Our solar customers need a weatherproof cable connector for the positive lead of a panel: the single-pole female half of a plug-in pair.
Crews fit it on site to a cut cable, plug it in and leave it outdoors for the life of the panel.

1. It carries 30 A at 1000 V DC, with at most 1 mΩ from cable to mating pin. It is never parted under load.
2. It fits our male half, whose mouth is 9.7 mm across and 5 mm deep, then 8.1 mm to a depth of 23 mm. The pin is 4 ±0.1 mm and 13 mm long, and stands on the bottom. The male half takes an 8.0 mm nose, 22.5 mm long from its shoulder, with a 9.2 mm step over the first 4.5 mm.
3. The male has two opposite latch channels, 6.5 mm wide, between a 12 mm sleeve and outer walls 16 mm apart. Their catch edges lie 7.5 mm behind its front face and are relieved outward.
4. Plugging takes at most 50 N. Locked, it holds a 50 N pull on the cable. Unlocking needs a tool.
5. One version takes stranded copper of 4 and 6 mm², with jackets of 5.5 to 7.4 mm. Crews have crimp tools with a 4 mm nest, and tighten anything screwed to 3.5 N·m.
6. Outdoors, −40 to +85 °C, in sun. IP67 when mated; plastics to V-0.
7. Unmated, a 12 mm test finger can't reach live metal. Mated, allow 14 mm over surfaces and 8 mm through air.
8. At most 70 mm long and 15 g, and it passes a 22 mm hole in the racking.
9. At most two loose items per bag.
10. We need 2,000,000 a year. It is a cheap product, and cost matters in every piece.
11. The maker is a plastics and rubber moulder with a press shop. It has no collapsible cores, and no glue may cure on its automatic assembly line.

## Design

**What the male half and the cable already decide**

The nose, its step and the catch distance are given. Still open are how the contact stays in, what makes it springy, and how one cable entry seals jackets that differ by 1.9 mm.

Two loads size most of the parts. The first is the 50 N pull, which runs from the cable through the contact and housing to the latches. The second is the 3.5 N·m on anything screwed.

I put everything on one axis: a 22.5 mm nose, a 12.9 mm body and a 20.2 mm cap nut. That is 55.6 mm when tight. The bag holds the housing with its nut run on loosely, 61.9 mm long, and a loose socket to crimp.

**Keeping a crimped socket in a bore that can be moulded**

The socket enters from the rear and stops on a lip inside the nose, 4 mm behind the tip. The lip's hole is 4.3 mm, so the pin enters and a finger can't. The pin's tip still passes the contact's narrowest point by over 3 mm.

Something must then close behind the socket. One option is springy tongues on the socket that snap out behind a shoulder in the housing. A copper tongue 2.2 mm long and 0.35 mm thick, pressed in by 0.4 mm, strains by 1.5 × 0.35 × 0.4 / 2.2² = 4.3%, so it would stay bent. Moulding spring fingers into the housing also fails. The room they open into is wider than the bore on either side of it, which traps the core.

So the fingers go on a separate retaining collar. It has five, each 6 mm long and 1 mm thick, and they lift 0.35 mm over four stiff lances on the socket. Being curved in section, they strain by about 3 × 0.78 × 0.35 / 6² = 2.3%, for a moment only. They close behind the lances with 0.3 mm of play.

The collar is PC like the housing, so it can be welded ultrasonically to a step in the bore, with no glue. The weld alone holds it. A ridge at 4.75 mm radius, about 0.35 mm wide at its root, gives some 10 mm², so 50 N makes 5 MPa.

**A spring that copper can't be**

The simplest socket would be a copper tube slit into tines. Copper loses its spring force when warm for years, and a few tines give only a few contact points. Beryllium copper throughout would keep its force, but it conducts about a fifth as well. The 21 mm of tube behind the contact would take about 0.3 mΩ instead of 0.07.

I split the jobs. The socket is tinned copper, 0.35 mm thick. A tinned beryllium copper band, 0.15 mm thick and 8 mm long, sits inside its mouth. Its 14 leaves bow in to a 3.75 mm bore, and a 4 mm pin pushes each out by 0.125 mm. As a beam fixed at the front ring and resting 5.6 mm behind it, each presses with about 1.7 N.

**One cable entry for 5.5 to 7.4 mm**

A plain rubber bush squeezed endwise is the cheap answer. With a 12 mm outside and a 7.4 mm bore, it must shorten by a fifth before it even touches a 5.5 mm jacket. The turning nut also drags on its face.

Instead, a silicone sleeve lies inside a cage of 12 fingers. The nut's inner cone bends their tips inward by about 1 mm, to a bore of 8.8 mm. Six lugs key the cage to the housing, so it can't turn with the nut. Only rubber grips the jacket. The cage's front end also presses the seal's head into the housing, which shuts the path round the outside.

The fingers stay bent for good, at 1.5 × 0.97 × 1.0 / 7² = 3%. PC held at that strain would crack in time, so the cage is PA6.

The thread is M16 × 1.5. The nut's mouth lands on the body 6.3 mm, or 4.2 turns, on from where it sits in the bag, and that stop takes most of the torque. The lead angle is about 2°, so friction holds the nut and I leave out a ratchet.

**Latches that a pull can't cam out**

Two arms, 6.3 mm wide and 1.2 mm thick at the root, carry hooks 0.7 mm high. Ducking by 0.7 mm at 8 mm from the root strains them by 3 × 1.2 × 0.7 / (2 × 8²) = 2%. They can sink about 0.8 mm before they lie on the male's sleeve.

Under 50 N each hook takes 25 N, at worst on its outer edge, 1.65 mm from the arm's centreline at the root. That bends the root to about 31 MPa with the direct pull, and tilts the hook by about 8°. The catch faces are undercut by 12°, so they still hold.

**What the moulds and dies ask for**

At two million a year every piece made in-house gets its own hard tooling.

- **Housing:** two side jaws meet through both arms, so hooks, O-ring groove, thread and body pockets all draw sideways. Two core pins meet behind the nose's lip, and the bore narrows in steps toward it. The wall under the nose's flats is an even 0.9 mm.
- **Cap nut:** an unscrewing core forms the thread. The grip flutes run out to the rear so that they draw along the axis.
- **Cage and collar:** both are moulded along the axis, with drafted slots.
- **Seal:** pressed in silicone, parted away from the sealing faces.
- **Socket and band:** stamped in progressive dies, each from one thickness of strip and with an open seam.

The O-ring is bought: 7.5 × 1.2 mm EPDM. On its 7.8 mm groove floor it is squeezed 21% in the male's mouth.

**Order of assembly**

1. Push the band into the socket up to its dimples, then turn the rim in before it.
2. Weld the collar into the housing from the rear.
3. Stretch the O-ring into its groove.
4. Fit the seal, then the cage with its lugs in the notches.
5. Run the nut on by about three turns and bag it with the socket.
6. On site: crimp, push in until it clicks, tighten, plug.

**Check against the brief**

- **30 A, 1 mΩ:** to be tested. Tube, neck and band come to about 0.2 mΩ, which leaves 0.8 for crimp and contacts.
- **Fit to the male:** met for the 8.0 × 22.5 mm nose and the 9.2 × 4.5 mm step. The snap is to be tested: the hooks catch at 7.5 mm with no play, so the mould may need trimming there.
- **Plugging force:** to be tested. Latches (12 N) and leaves (10 N) come to about 22 N before the O-ring's drag.
- **50 N pull:** to be tested. The socket's lances are the most stressed, at about 190 MPa, so the copper must be cold-worked strip. The weld works in tension and depends on its process control.
- **Tool to unlock:** to be tested with bare fingers. The arms lie between the male's sleeve and its outer walls, and both must be pressed at once.
- **Cable range:** to be tested. The crimp barrel is 4 mm wide at its floor, to suit the nest, and both conductor sizes need pull tests. The nut's hole is 7.8 mm, but a 7.4 mm jacket must stretch the seal's 6.3 mm lip, at an estimated 30 N of push. Tightened, it leaves the rubber only 0.7 mm a side at the finger tips. Round that jacket the fingers enclose about 380 mm³ of rubber but leave room for only about 310, slots included, so the nut may not land. Before release the seal's bore must be widened ahead of the lip, to take out some 70 mm³, and both ends of the jacket range tried.
- **3.5 N·m:** to be tested. If the thread took it all, the thrust would be 3.5 / (0.2 × 0.016) = 1.1 kN, or 15 MPa in the neck. That is a lasting stress for PC, and the thread's notch adds to it. The peak there must be set against the grade's creep strength before release, and the neck thickened if it is too high.
- **Weather, IP67:** to be tested. Lasting for the panel's life isn't shown either: the ageing of seals and PC has to be worked out.
- **V-0:** to be tested. The grades are V-0, but such a rating holds only down to a stated thickness, and the cage's wall is only 0.6 mm where it enters the housing. Its grade must be rated at that, or the wall made thicker.
- **Test finger:** met; only the finger's rounded tip dips into the mouth, by about 1 mm, and the live metal lies 4 mm in.
- **Spacing when mated:** met. It is 22.5 mm along the nose, and about 16 mm along the jacket with 2 mm of bare strand behind the crimp, against 14 mm over surfaces and 8 mm through air.
- **Size:** met: 61.9 mm at its longest, of 70 allowed, and 19.2 mm across for the 22 mm hole.
- **Mass:** met, at about 10 g of the 15 g allowed.
- **Two loose items:** met, with the housing assembly and the socket.
- **Volume:** to be tested, as cycle times aren't worked out.
- **The maker's limits:** met; no collapsible core and no glue.
- **Cost:** not costed. Eight pieces is a lot for a cheap product, and beryllium copper is the dear material, so only the band uses it.

One more weak spot is the band. On a 4.1 mm pin its leaves reach about 950 MPa, close to the strip's yield, so repeated plugging needs a test, and the leaves a shallower bow if they take a set.

design.py (build123d, millimetres) builds the pieces and their assembly, and ends with product, the parts list, where each made piece names the folder of its shop programs. Its other words: bodies: what moves as one, the first standing still; joins: how the copies of a body hold; joints: a tree, each at 0 in the pose drawn; flexible: thin and springy; stops: copies that meet at the end of a range; order: each copy with the way it comes from, and how far; show: about six seconds of the product at work; set: formed after fitting; comes_out: pulls right out; beside: lies by the product; bends: pressed aside as the other moves; limbs: a latch, tab or flap that bends as part of its piece; yearly: how many are made in a year; spec: the ratings, loads, sizes and flows of such a product; tools: tool points with their payload.

FILE: design.py
"""Female single-pole PV cable connector, 1000 V DC, 30 A, 4 to 6 mm2, as sold: nut run on loosely, socket beside it."""
from math import ceil, cos, radians, sin, tan

from build123d import *

# Each piece has its axis on Z; +Z is toward the cable. The housing's shoulder is z = 0.
DRAFT = 0.6
SLOPE = tan(radians(DRAFT))
EDGE = 0.3
BASED = (Align.CENTER, Align.CENTER, Align.MIN)

# Nose: PV female, IEC 62852 family
NOSE_R, NOSE_L, NOSE_FLAT, NOSE_ROUND = 4, 22.5, 3.55, 0.4
STEP_R, STEP_L = 4.6, 4.5
ORING_BORE, ORING_CORD, ORING_Z = 7.5, 1.2, -2.4
GROOVE_R, GROOVE_W = 3.9, 1.6  # squeezes the O-ring 21% in the PV male's 9.7 mouth

# Body and latch arms
BODY_R, BODY_L, BODY_FLAT = 9.4, 12.9, 5.4
PAD_R, PAD_FROM, PAD_TO, PAD_END = 7.5, 2.6, 6.1, 11
POCKET = [(5.4, 1.5), (7.1, 1.5), (7.1, 9.2), (5.4, 6.2)]
POCKET_WEB = 1.6
ARM_W, ARM_L, ARM_IN, ARM_OUT, ARM_ROOT_R = 6.3, 10.7, 6.4, 7.6, 0.6
KNEE_IN, TIP_IN, TIP_OUT = 6.85, 7.5, 7.95  # the 0.7 hooks sink 0.8 before the bent arms lie on the PV male's 12 sleeve
HOOK_X, HOOK_Z, HOOK_LAND, HOOK_BLEND = 8.65, -7.5, 1, 4
HOOK_UNDERCUT = 12  # more than a pull tilts the hooks, so that they can't cam out
PARTING_W = 0.1

# Gland thread M16 x 1.5, with 0.25 of play on the pitch diameter; notches in its end key the cage
THREAD_R, PITCH, THREAD_DEPTH, CREST_R = 8, 1.5, 0.94, 7.9
HOUSING_END, NOTCHES, NOTCH_W, NOTCH_L, LUG_PLAY = 24.2, 6, 1.8, 1.5, 0.2

# Housing bore, from the nose back
MOUTH_R, MOUTH_L, LIP_R = 2.6, 1, 2.15
SOCKET_STOP = -18.5  # 4 behind the nose's tip (IP2X), so that the PV male's 13 long pin passes the band's waist
GUIDE_R = 2.7  # leaves 0.9 of wall under the nose's flats
CATCH_ROOM_R, CATCH_ROOM_Z, COLLAR_STEP_R = 4.1, 3, 4.4
COLLAR_SEAT_R, COLLAR_Z, COLLAR_L = 5.15, 11.4, 4.3
CHAMBER_R, SEAL_SEAT_R, SEAL_Z = 5.25, 6, 19.9

# Cap nut; its cone closes the fingers' tips by 1, to a bore of 8.8, when its mouth meets the body
NUT_R, NUT_Z, NUT_L, NUT_TURNED = 9.6, 19.2, 20.2, 2
NUT_TAPER_Z, NUT_END_R, NUT_BLEND, NUT_ROUND = 15.5, 7.9, 3, 3
NUT_MOUTH_R, NUT_MOUTH_L = 8.3, 0.3
FLUTES, FLUTE_FROM, FLUTE_W, FLUTE_FLOOR, FLUTE_DEPTH = 12, 5.5, 3.6, 1.2, 0.5
NUT_THREAD_L, CONE_END_R, NUT_END_WALL, CABLE_HOLE_R = 11.7, 5.1, 1.1, 3.9

# Retaining collar: its fingers spring over the socket's lances and close behind them
CATCHES, CATCH_L, CATCH_T, CATCH_GAP, CATCH_R, CATCH_ROOT_R = 5, 6, 1, 0.6, 2.7, 3.1
COLLAR_MOUTH_R, COLLAR_PLAY = 4.1, 0.05
WELD_RIDGE_R, WELD_RIDGE_H = 4.75, 0.3  # energy director (drawn unmelted) of its ultrasonic weld to the housing's step

# Cable seal (drawn unsqueezed) and clamp cage, for EN 50618 cable of 5.5 to 7.4; only rubber touches the jacket
SEAL_BORE_R, SEAL_LIP_R, SEAL_LIP_L, SEAL_LEAD_IN, SEAL_HEAD_L, SEAL_GRIP = 4.1, 3.15, 0.8, 1, 2.5, 0.35
SLEEVE_R, SLEEVE_GRIP = 5.3, 0.2
CAGE_L, SPIGOT_R, FLANGE_R, FLANGE_T = 9.5, 5.9, 7, 0.7
FINGERS, FINGER_ROOT_R, FINGER_TIP_R, SLOT_W = 12, 6.3, 6.2, 1
CAGE_Z = SEAL_Z + SEAL_HEAD_L
SEAL_L, SPIGOT_L = SEAL_HEAD_L + CAGE_L, HOUSING_END - CAGE_Z

# Socket: mouth at z = 0, spine toward -Y, seam toward +Y; angles count from the spine
SOCKET_L, SOCKET_T, TUBE_R, TUBE_L, SEAM = 33.65, 0.35, 2.65, 26, 0.05
RIM_L, RIM_IN = 0.5, 0.2
LANCE_ANGLES, LANCE_ARC, LANCE_ROOT, LANCE_L, LANCE_RISE = (-120, -60, 60, 120), 34, 21.4, 2.2, 0.4
DIMPLE_ANGLES, DIMPLE_ARC, DIMPLE_Z, DIMPLE_L, DIMPLE_DEPTH = (-120, 0, 120), 22, 8.55, 1.7, 0.15
NECK_Z, CRIMP_R, CRIMP_L, WING_FLARE, WING_L, WING_BEVEL = 27, 2, 4.5, 15, 4, 0.2
SERRATIONS, SERRATION_PITCH, SERRATION_W, SERRATION_DEPTH, SERRATION_UP = 4, 0.9, 0.3, 0.05, 2.5
TUBE_BORE_R, CRIMP_Z = TUBE_R - SOCKET_T, SOCKET_L - CRIMP_L

# Contact band, for the PV male's 4 mm pin: its front ring, at z = 0, lies behind the socket's rim, its rear ring before the dimples
BAND_L, BAND_T, BAND_RING, LEAF_END = 8, 0.15, 1, 6.95
BAND_SIDES, LEAF_W = 16, 0.65  # one side is open, the opposite one is a bar between the rings, the others are leaves
BOW_FROM, WAIST_Z, BOW_TO, WAIST_R, WAIST_BEND_R = 1.2, 4.2, 6.6, 1.85, 5
LEAF_STEP, LEAF_PLACES = 360 / BAND_SIDES, [way * n for n in range(1, BAND_SIDES // 2) for way in (1, -1)]
BAND_BEND_R = TUBE_BORE_R - BAND_T - LEAF_W / 2 / sin(radians(LEAF_STEP / 2))
BAND_IN = BAND_BEND_R + LEAF_W / 2 / tan(radians(LEAF_STEP / 2))

ROLL, SOCKET_AT, SOCKET_YAW, SOCKET_ROLL = 30, (-13.5, -12.3, TUBE_R), -1.5, 2

# Half sections (r, z) of the bores
HOUSING_BORE = [
    (MOUTH_R, -NOSE_L), (MOUTH_R - 0.1, MOUTH_L - NOSE_L), (LIP_R + 0.05, MOUTH_L + EDGE - NOSE_L), (LIP_R, SOCKET_STOP),
    (GUIDE_R, SOCKET_STOP), (GUIDE_R - SOCKET_STOP * SLOPE, 0),
    (CATCH_ROOM_R, CATCH_ROOM_Z), (COLLAR_STEP_R, COLLAR_Z), (COLLAR_SEAT_R, COLLAR_Z), (CHAMBER_R, SEAL_Z),
    (SEAL_SEAT_R, SEAL_Z), (SEAL_SEAT_R, CAGE_Z), (SEAL_SEAT_R + 0.1, HOUSING_END)]
NUT_BORE = [
    (NUT_MOUTH_R, 0), (THREAD_R, NUT_MOUTH_L), (THREAD_R, NUT_THREAD_L), (CONE_END_R, NUT_L - NUT_END_WALL),
    (CABLE_HOLE_R, NUT_L - NUT_END_WALL), (CABLE_HOLE_R, NUT_L - EDGE), (CABLE_HOLE_R + EDGE, NUT_L)]
COLLAR_BORE = [(CATCH_R, -CATCH_L), (CATCH_ROOT_R, 0), (COLLAR_MOUTH_R, COLLAR_L)]
SEAL_BORE = [
    (SEAL_BORE_R, -SEAL_GRIP), (SEAL_BORE_R, SEAL_HEAD_L + SPIGOT_L + FLANGE_T),
    (SEAL_LIP_R, SEAL_L - SEAL_LEAD_IN - SEAL_LIP_L), (SEAL_LIP_R, SEAL_L - SEAL_LEAD_IN), (CABLE_HOLE_R, SEAL_L)]
CAGE_BORE = [(SLEEVE_R, 0), (SLEEVE_R + CAGE_L * SLOPE, CAGE_L)]


def to_axis(profile):
    """Closes a half section along the axis."""
    return [(0, profile[0][1]), *profile, (0, profile[-1][1])]


def corners(sketch, *points):
    return [sketch.vertices().sort_by_distance(point)[0] for point in points]


def thread_groove():
    """One turn of the gland thread's groove, starting inside the body."""
    start, root, top = BODY_L - PITCH / 2, THREAD_R - THREAD_DEPTH, THREAD_R + 0.1
    floor = PITCH / 8
    flank = floor + (top - root) * tan(radians(30))
    with BuildPart() as groove:
        with BuildLine():
            Helix(PITCH, PITCH, THREAD_R, center=(0, 0, start))
        with BuildSketch(Plane.XZ):
            Polygon((root, start - floor), (top, start - flank), (top, start + flank), (root, start + floor), align=None)
        sweep(is_frenet=True)
    return groove.part


def notches():
    """The room in the housing's end for the cage's lugs."""
    with BuildPart() as cuts:
        with Locations((0, 0, HOUSING_END - NOTCH_L)), PolarLocations(FLANGE_R, NOTCHES, start_angle=90):
            Box(3, NOTCH_W, NOTCH_L, align=BASED)
    return cuts.part


def make_housing():
    groove = thread_groove()
    with BuildPart() as housing:
        with Locations((0, 0, BODY_L)):
            Cylinder(CREST_R, HOUSING_END - BODY_L, align=BASED)
        chamfer(housing.edges().sort_by(Axis.Z)[-1], EDGE)
        for turn in range(ceil((NUT_Z - BODY_L) / PITCH)):
            add(Pos(0, 0, turn * PITCH) * groove, mode=Mode.SUBTRACT)
        add(notches(), mode=Mode.SUBTRACT)
        # Body, and the step with the O-ring's groove
        with BuildSketch(Plane.XZ):
            Polygon(*to_axis([(STEP_R - EDGE / 2, -STEP_L), (STEP_R, EDGE - STEP_L), (STEP_R, 0), (BODY_R, 0),
                              (BODY_R, BODY_L - EDGE), (BODY_R - EDGE, BODY_L)]), align=None)
            with Locations((GROOVE_R, ORING_Z)):
                Rectangle(ORING_CORD, GROOVE_W, align=(Align.MIN, Align.CENTER), mode=Mode.SUBTRACT)
        revolve(axis=Axis.Z)
        # Both sides are cut back to flats, round a raised pad between two cones
        with BuildPart(mode=Mode.SUBTRACT):
            with PolarLocations(BODY_FLAT, 2, start_angle=90):
                Box(BODY_R, 2 * BODY_R, PAD_END, align=(Align.MIN, Align.CENTER, Align.MIN))
            with BuildSketch(Plane.XZ):
                Polygon(*to_axis([(BODY_FLAT - 0.1, 0), (PAD_R, PAD_FROM), (PAD_R, PAD_TO), (BODY_R + 0.1, PAD_END)]), align=None)
            revolve(axis=Axis.Z, mode=Mode.SUBTRACT)
        # Nose, with a flat toward each arm; the flats follow the bore's draft for an even wall
        with BuildPart() as nose:
            with Locations((0, 0, -NOSE_L)):
                Cylinder(NOSE_R, NOSE_L - STEP_L, align=BASED)
            fillet(nose.edges().sort_by(Axis.Z)[0], NOSE_ROUND)
            with BuildPart(mode=Mode.INTERSECT):
                with BuildSketch(Plane.XZ) as flats:
                    Polygon(*to_axis([(NOSE_FLAT, -NOSE_L - 0.05), (NOSE_FLAT + NOSE_L * SLOPE, 0)]), align=None)
                    fillet(corners(flats, (NOSE_FLAT, -NOSE_L)), NOSE_ROUND + 0.1)
                    mirror(about=Plane.YZ)
                extrude(amount=STEP_R, both=True, taper=DRAFT)
        step_face = housing.faces().filter_by(Plane.XY).sort_by_distance((0, 0, -STEP_L))[0]
        fillet(step_face.inner_wires()[0].edges(), NOSE_ROUND)
        # Latch arms, rooted in the body
        barb = HOOK_Z + (HOOK_X - TIP_OUT) * tan(radians(HOOK_UNDERCUT))
        crest = (HOOK_X, HOOK_Z - HOOK_LAND)
        with BuildSketch(Plane.XZ) as arms:
            Polygon((ARM_IN - 1, 1), (ARM_IN - 1, 0), (ARM_IN, 0), (KNEE_IN, HOOK_Z), (TIP_IN, -ARM_L), (TIP_OUT, -ARM_L), crest,
                    (HOOK_X, barb), (TIP_OUT, HOOK_Z), (ARM_OUT, 0), (ARM_OUT + 1, 0), (ARM_OUT + 1, 1), align=None)
            fillet(corners(arms, (ARM_IN, 0), (ARM_OUT, 0)), ARM_ROOT_R)
            fillet(corners(arms, crest), HOOK_BLEND)
            fillet(corners(arms, (TIP_OUT, HOOK_Z)), EDGE / 2)
            mirror(about=Plane.YZ)
        extrude(amount=ARM_W / 2, both=True, taper=DRAFT)
        # A fine seam runs along flats, arms and body where the mould's jaws meet
        with BuildSketch(Plane.XZ):
            with BuildLine():
                Line((NOSE_FLAT, NOSE_ROUND - NOSE_L), (NOSE_FLAT + (NOSE_L - STEP_L) * SLOPE, -STEP_L))
                Line((TIP_OUT, HOOK_Z), (ARM_OUT, 0))
                Line((BODY_R, 0), (BODY_R, BODY_L - EDGE))
            trace(line_width=PARTING_W)
            mirror(about=Plane.YZ)
        extrude(amount=PARTING_W / 2, both=True)
        # Two pockets in each flat
        for side in (Plane.XZ, Plane.XZ.rotated((0, 0, 180))):
            with BuildSketch(side.offset(BODY_FLAT)) as pockets:
                Polygon(*POCKET, align=None)
                fillet(pockets.vertices(), 0.5)
                mirror(about=Plane.YZ)
            extrude(amount=POCKET_WEB / 2 - BODY_FLAT, taper=DRAFT, mode=Mode.SUBTRACT)
        with BuildSketch(Plane.XZ):
            Polygon(*to_axis(HOUSING_BORE), align=None)
        revolve(axis=Axis.Z, mode=Mode.SUBTRACT)
    return housing.part


def make_cap_nut():
    waist, end = (NUT_R - NUT_TAPER_Z * SLOPE, NUT_TAPER_Z), (NUT_END_R, NUT_L)
    with BuildPart() as nut:
        with BuildSketch(Plane.XZ) as section:
            Polygon((NUT_R, 0), waist, end, *NUT_BORE[::-1], align=None)
            fillet(corners(section, waist), NUT_BLEND)
            fillet(corners(section, end), NUT_ROUND)
            fillet(corners(section, (THREAD_R, NUT_THREAD_L)), PITCH)
        revolve(axis=Axis.Z)
        # Grip flutes, which run out in the rear taper
        with BuildPart(mode=Mode.PRIVATE) as flute:
            with BuildSketch(Plane.XY.offset(FLUTE_FROM)):
                Polygon((0, -FLUTE_W / 2), (0, FLUTE_W / 2), (-FLUTE_DEPTH, FLUTE_FLOOR / 2), (-FLUTE_DEPTH, -FLUTE_FLOOR / 2), align=None)
                Rectangle(1, FLUTE_W, align=(Align.MIN, Align.CENTER))
            extrude(amount=NUT_L, dir=(-SLOPE, 0, 1))
        with PolarLocations(NUT_R, FLUTES):
            add(flute.part, mode=Mode.SUBTRACT)
    return nut.part


def finger_slot(width, length):
    """A drafted radial slot along +X, from z = 0 to the finger tips."""
    mouth = width / 2 + abs(length) * SLOPE
    with BuildPart() as slot:
        with BuildSketch(Plane.YZ) as section:
            Polygon((-width / 2, 0), (width / 2, 0), (mouth, length), (-mouth, length), align=None)
            fillet(corners(section, (-width / 2, 0), (width / 2, 0)), width / 3)
        extrude(amount=FLANGE_R, dir=(1, 0, 0))
    return slot.part


def make_retaining_collar():
    slot, rim = finger_slot(CATCH_GAP, -CATCH_L), COLLAR_SEAT_R - COLLAR_PLAY
    with BuildPart() as collar:
        with BuildSketch(Plane.XZ) as section:
            Polygon((CATCH_R + CATCH_T, -CATCH_L), (CATCH_ROOT_R + CATCH_T, 0), (rim, 0), (rim + COLLAR_L * SLOPE, COLLAR_L),
                    *COLLAR_BORE[::-1], align=None)
            fillet(corners(section, (CATCH_ROOT_R + CATCH_T, 0)), EDGE)
        revolve(axis=Axis.Z)
        with PolarLocations(0, CATCHES):
            add(slot, mode=Mode.SUBTRACT)
        with BuildSketch(Plane.XZ):
            with Locations((WELD_RIDGE_R, 0)):
                RegularPolygon(WELD_RIDGE_H, 3, rotation=-90)
        revolve(axis=Axis.Z)
    return collar.part


def make_cable_seal():
    """Its head is squeezed both ways in the housing's seat; its sleeve runs to the tips of the cage's fingers."""
    head, sleeve = SEAL_SEAT_R + SEAL_GRIP, SLEEVE_R + SLEEVE_GRIP
    with BuildPart() as seal:
        with BuildSketch(Plane.XZ):
            Polygon((SEAL_SEAT_R - 0.1, -SEAL_GRIP), (head, SEAL_HEAD_L / 3), (head, SEAL_HEAD_L), (sleeve, SEAL_HEAD_L),
                    (sleeve, SEAL_L - EDGE), (sleeve - EDGE, SEAL_L), *SEAL_BORE[::-1], align=None)
        revolve(axis=Axis.Z)
    return seal.part


def make_clamp_cage():
    root = SPIGOT_L + FLANGE_T
    slot = Pos(0, 0, root) * finger_slot(SLOT_W, CAGE_L - root)
    with BuildPart() as cage:
        with BuildSketch(Plane.XZ) as section:
            Polygon((SPIGOT_R, 0), (SPIGOT_R, SPIGOT_L), (FLANGE_R, SPIGOT_L), (FLANGE_R, root), (FINGER_ROOT_R, root),
                    (FINGER_TIP_R, CAGE_L), *CAGE_BORE[::-1], align=None)
            fillet(corners(section, (FINGER_ROOT_R, root)), EDGE)
            fillet(corners(section, (FINGER_TIP_R, CAGE_L)), EDGE / 2)
        revolve(axis=Axis.Z)
        with PolarLocations(0, FINGERS):
            add(slot, mode=Mode.SUBTRACT)
        # Lugs under the flange sit in the housing's notches
        with BuildSketch(Plane.XY.offset(SPIGOT_L)):
            with PolarLocations(FLANGE_R, NOTCHES, start_angle=90):
                Rectangle(3, NOTCH_W - LUG_PLAY)
            Circle(FLANGE_R, mode=Mode.INTERSECT)
        extrude(amount=-NOTCH_L)
    return cage.part


def make_o_ring():
    with BuildPart() as ring:
        Torus((ORING_BORE + ORING_CORD) / 2, ORING_CORD / 2)
    return ring.part


def trough(r, legs, flare, wall=SOCKET_T):
    """A U section, open toward +Y, with the outside radius r and straight legs."""
    with BuildSketch() as section:
        with BuildLine():
            floor = CenterArc((0, 0), r - wall / 2, 180 + flare, 180 - 2 * flare)
            PolarLine(floor @ 0, legs, 90 + flare)
            PolarLine(floor @ 1, legs, 90 - flare)
        trace(line_width=wall)
    return section.sketch


def wall_patch(arc, z, length, front=0, rear=0):
    """A patch of the tube's wall about its spine, with its front and rear ends pushed outward."""
    with BuildPart() as patch:
        with BuildSketch(Plane.XZ.rotated((0, 0, -90 - arc / 2))):
            Polygon((TUBE_BORE_R + front, z), (TUBE_R + front, z), (TUBE_R + rear, z + length), (TUBE_BORE_R + rear, z + length), align=None)
        revolve(axis=Axis.Z, revolution_arc=arc)
    return patch.part


def make_socket():
    lip = TUBE_BORE_R - RIM_IN
    lance, dimple = (LANCE_ARC, LANCE_ROOT, LANCE_L), (DIMPLE_ARC, DIMPLE_Z, DIMPLE_L)
    with BuildPart() as socket:
        # Rolled tube with its seam; the rim is turned in to a square shoulder before the band, and leads the pin in
        with BuildSketch(Plane.XZ) as section:
            Polygon((lip + 0.1, 0), (TUBE_R - RIM_IN, 0), (TUBE_R, RIM_L), (TUBE_R, TUBE_L), (TUBE_BORE_R, TUBE_L),
                    (TUBE_BORE_R, RIM_L), (lip, RIM_L), (lip, RIM_IN), align=None)
            fillet(corners(section, (TUBE_R, RIM_L)), 2)
        revolve(axis=Axis.Z)
        Box(SEAM, 2 * TUBE_R, TUBE_L, align=(Align.CENTER, Align.MIN, Align.MIN), mode=Mode.SUBTRACT)
        # Lances stand out toward the rear; dimples stop the band
        for angles, patch, ends in ((LANCE_ANGLES, lance, (0, LANCE_RISE)), (DIMPLE_ANGLES, dimple, (-DIMPLE_DEPTH, -DIMPLE_DEPTH))):
            window, pushed = wall_patch(*patch), wall_patch(*patch, *ends)
            with Locations(*[Rot(0, 0, angle) for angle in angles]):
                add(window, mode=Mode.SUBTRACT)
                add(pushed)
        # The neck keeps half the tube's girth as it narrows to the crimp barrel
        half_round = trough(TUBE_R, 0.1, 2)
        sides = radians(90) * (TUBE_R - SOCKET_T / 2) - radians(90 - WING_FLARE) * (CRIMP_R - SOCKET_T / 2)
        loft([Pos(0, 0, TUBE_L) * half_round, Pos(0, 0, NECK_Z) * half_round, Pos(0, 0, CRIMP_Z) * trough(CRIMP_R, sides, WING_FLARE)], ruled=True)
        # Crimp barrel for 4 to 6 mm2 (IEC 60228 class 5): 4 wide in the die's nest, 5.3 between its bevelled wings
        with BuildSketch(Plane.XY.offset(CRIMP_Z)) as barrel:
            add(trough(CRIMP_R, WING_L, WING_FLARE))
            chamfer(corners(barrel, (-WING_L, WING_L), (WING_L, WING_L)), WING_BEVEL)
        extrude(amount=CRIMP_L)
        groove = trough(CRIMP_R - SOCKET_T + SERRATION_DEPTH, SERRATION_UP, WING_FLARE)
        for n in range(SERRATIONS):
            z = SOCKET_L - CRIMP_L / 2 + (n - (SERRATIONS - 1) / 2) * SERRATION_PITCH
            extrude(Pos(0, 0, z) * groove, SERRATION_W / 2, both=True, mode=Mode.SUBTRACT)
    return socket.part


def make_contact_band():
    """Two rings, open toward +Y and joined by a bar; the leaves bow inward from the front ring and rest their ends on the socket's wall."""
    with BuildPart() as band:
        with BuildSketch(Plane.XY, Plane.XY.offset(BAND_L - BAND_RING)):
            core = RegularPolygon(BAND_IN - BAND_BEND_R, BAND_SIDES, major_radius=False, rotation=LEAF_STEP / 2, mode=Mode.PRIVATE)
            offset(core, BAND_BEND_R + BAND_T, mode=Mode.ADD)
            offset(core, BAND_BEND_R, mode=Mode.SUBTRACT)
            Rectangle(LEAF_W + 2 * (BAND_BEND_R + BAND_T / 2) * sin(radians(LEAF_STEP)), TUBE_R,
                      align=(Align.CENTER, Align.MIN), mode=Mode.SUBTRACT)
        extrude(amount=BAND_RING)
        with Locations((0, -BAND_IN - BAND_T / 2)):
            Box(LEAF_W, BAND_T, BAND_L, align=BASED)
        with BuildPart(mode=Mode.PRIVATE) as leaf:
            inside = [(BAND_IN, BAND_RING), (BAND_IN, BOW_FROM), (WAIST_R, WAIST_Z), (BAND_IN, BOW_TO), (BAND_IN, LEAF_END)]
            with BuildSketch(Plane.XZ) as section:
                Polygon(*inside[::-1], *[(r + BAND_T, z) for r, z in inside], align=None)
                fillet(section.vertices().group_by(Axis.Y)[2], WAIST_BEND_R)
            extrude(amount=LEAF_W / 2, both=True)
        with Locations(*[Rot(0, 0, n * LEAF_STEP - 90) for n in LEAF_PLACES]):
            add(leaf.part)
    return band.part


CONNECTOR = Pos(0, 0, NUT_R) * Rot(ROLL, 0, 0) * Rot(0, 90, 0)
SOCKET = Pos(SOCKET_AT) * Rot(0, 0, SOCKET_YAW) * Rot(SOCKET_ROLL, 0, 0) * Plane.YZ.location

if __name__ == "__main__":
    assembly = Compound(children=[
        CONNECTOR * make_housing(),  # Housing-1
        CONNECTOR * Pos(0, 0, COLLAR_Z) * make_retaining_collar(),  # Retaining collar-1
        CONNECTOR * Pos(0, 0, ORING_Z) * make_o_ring(),  # O-ring-1
        CONNECTOR * Pos(0, 0, SEAL_Z) * make_cable_seal(),  # Cable seal-1
        CONNECTOR * Pos(0, 0, CAGE_Z) * make_clamp_cage(),  # Clamp cage-1
        CONNECTOR * Pos(0, 0, NUT_Z) * Rot(0, 0, -NUT_TURNED) * make_cap_nut(),  # Cap nut-1
        SOCKET * make_socket(),  # Socket-1
        SOCKET * Pos(0, 0, RIM_L) * make_contact_band(),  # Contact band-1
    ])

TIGHT, OFF = (NUT_Z - BODY_L) / PITCH * 360, (NUT_Z - HOUSING_END) / PITCH * 360
LATCH_SWING = 8  # until the tips lie on the PV male's sleeve
HOUSING_THREAD = {"male": True, "d": 2 * THREAD_R, "pitch": PITCH, "from": [0, 0, NUT_Z], "to": [0, 0, HOUSING_END]}
NUT_THREAD = {"male": False, "d": 2 * THREAD_R, "pitch": PITCH, "from": [0, 0, NUT_MOUTH_L], "to": [0, 0, NUT_THREAD_L - EDGE]}
REAR, FRONT = [1, 0, 0], [-1, 0, 0]


def latch(name, side):
    """A latch arm bends inward about its root."""
    x0, x1 = sorted((side * (ARM_IN - ARM_ROOT_R), side * BODY_R))
    root = CONNECTOR * Pos(side * (ARM_IN + ARM_OUT) / 2, 0, -ARM_ROOT_R)
    return {"name": name, "of": "Housing-1", "box": [[x0, -ARM_W, -NOSE_L], [x1, ARM_W, -ARM_ROOT_R]],
            "at": root.position, "axis": Vector(0, side, 0).rotate(Axis.X, ROLL), "range": [0, LATCH_SWING]}


product = {
    "name": "Female PV cable connector, 4 to 6 mm2",
    "yearly": 2000000,
    # Housing and nut are of a black, UV-stabilised grade (UL 746C f1)
    "pieces": {
        "Housing": {"folder": "housing", "material": "PC V0", "finish": "black plastic", "threads": [HOUSING_THREAD]},
        "Cap nut": {"folder": "cap_nut", "material": "PC V0", "finish": "black plastic", "threads": [NUT_THREAD]},
        "Retaining collar": {"folder": "retaining_collar", "material": "PC V0", "finish": "black plastic"},
        "Cable seal": {"folder": "cable_seal", "material": "silicone", "finish": "orange rubber"},
        "Clamp cage": {"folder": "clamp_cage", "material": "PA6 V0", "finish": "black plastic", "flexible": True},
        "Socket": {"folder": "socket", "material": "copper ETP", "finish": "tin", "set": True},
        "Contact band": {"folder": "contact_band", "material": "beryllium copper", "finish": "tin", "flexible": True},
        "O-ring": {"bought": f"ORING {ORING_BORE}x{ORING_CORD}", "material": "rubber EPDM", "finish": "black rubber"},
    },
    "bodies": {"housing": ["Housing-1"], "nut": ["Cap nut-1"]},
    # The cage is only pushed onto the seal's rubber sleeve, and the nut traps it
    "joins": [["Retaining collar-1", "Housing-1", "weld"], ["Clamp cage-1", "Cable seal-1", "press"]],
    "joints": [{"name": "tighten", "type": "screw", "on": "housing", "moves": "nut", "at": [NUT_Z, 0, NUT_R], "axis": FRONT,
                "pitch": PITCH, "range": [OFF, TIGHT], "comes_out": True}],
    # The nut's mouth lands on the body, which takes most of the torque; the squeezed rubber keeps its self-locking thread loaded
    "stops": [{"joint": "tighten", "at": TIGHT, "between": ["Cap nut-1", "Housing-1"]}],
    "bends": [["Clamp cage-1", "Cap nut-1"]],
    "limbs": [latch("upper latch", -1), latch("lower latch", 1)],
    "order": [
        {"put": ["Housing-1"]},
        {"put": ["Retaining collar-1"], "from": REAR, "travel": 22},
        {"put": ["O-ring-1"], "from": FRONT, "travel": 24},
        {"put": ["Cable seal-1"], "from": REAR, "travel": 8},
        {"put": ["Clamp cage-1"], "from": REAR, "travel": 12},
        {"put": ["Cap nut-1"], "from": REAR, "travel": 16},
        {"group": "contact", "steps": [
            {"put": ["Contact band-1"]},
            {"put": ["Socket-1"], "from": [cos(radians(SOCKET_YAW)), sin(radians(SOCKET_YAW)), 0], "travel": 14}]},
        {"put": ["@contact"], "from": [0, -1, 0], "travel": 10},
    ],
    "show": [
        {"move": {"tighten": TIGHT}, "seconds": 2.5},
        {"move": {"upper latch": LATCH_SWING, "lower latch": LATCH_SWING}, "seconds": 1},
        {"move": {"upper latch": 0, "lower latch": 0}, "seconds": 0.5},
        {"move": {"tighten": 0}, "seconds": 2},
    ],
    "beside": ["Socket-1", "Contact band-1"],
    "spec": {"mates": [["Housing-1", "PV female"]],
             # Both latches are pressed together to release it
             "swap": {"pull": REAR, "grip": "Housing-1", "release": "upper latch", "live": False, "tools": True},
             # Sealing and impulse ratings are the mated pair's; the fault current is borne for 0.1 s, until the string's fuse clears
             "volts": 1000, "amps": 30, "hz": 0, "ka": 0.7, "bil_kv": 12, "watts_lost": 0.45, "cooling": "AN", "ip": 67, "grams": 10,
             "use": "outdoor", "celsius": [-40, 85], "loads": [{"joint": "tighten", "newton_metres": 3.5}]},
}
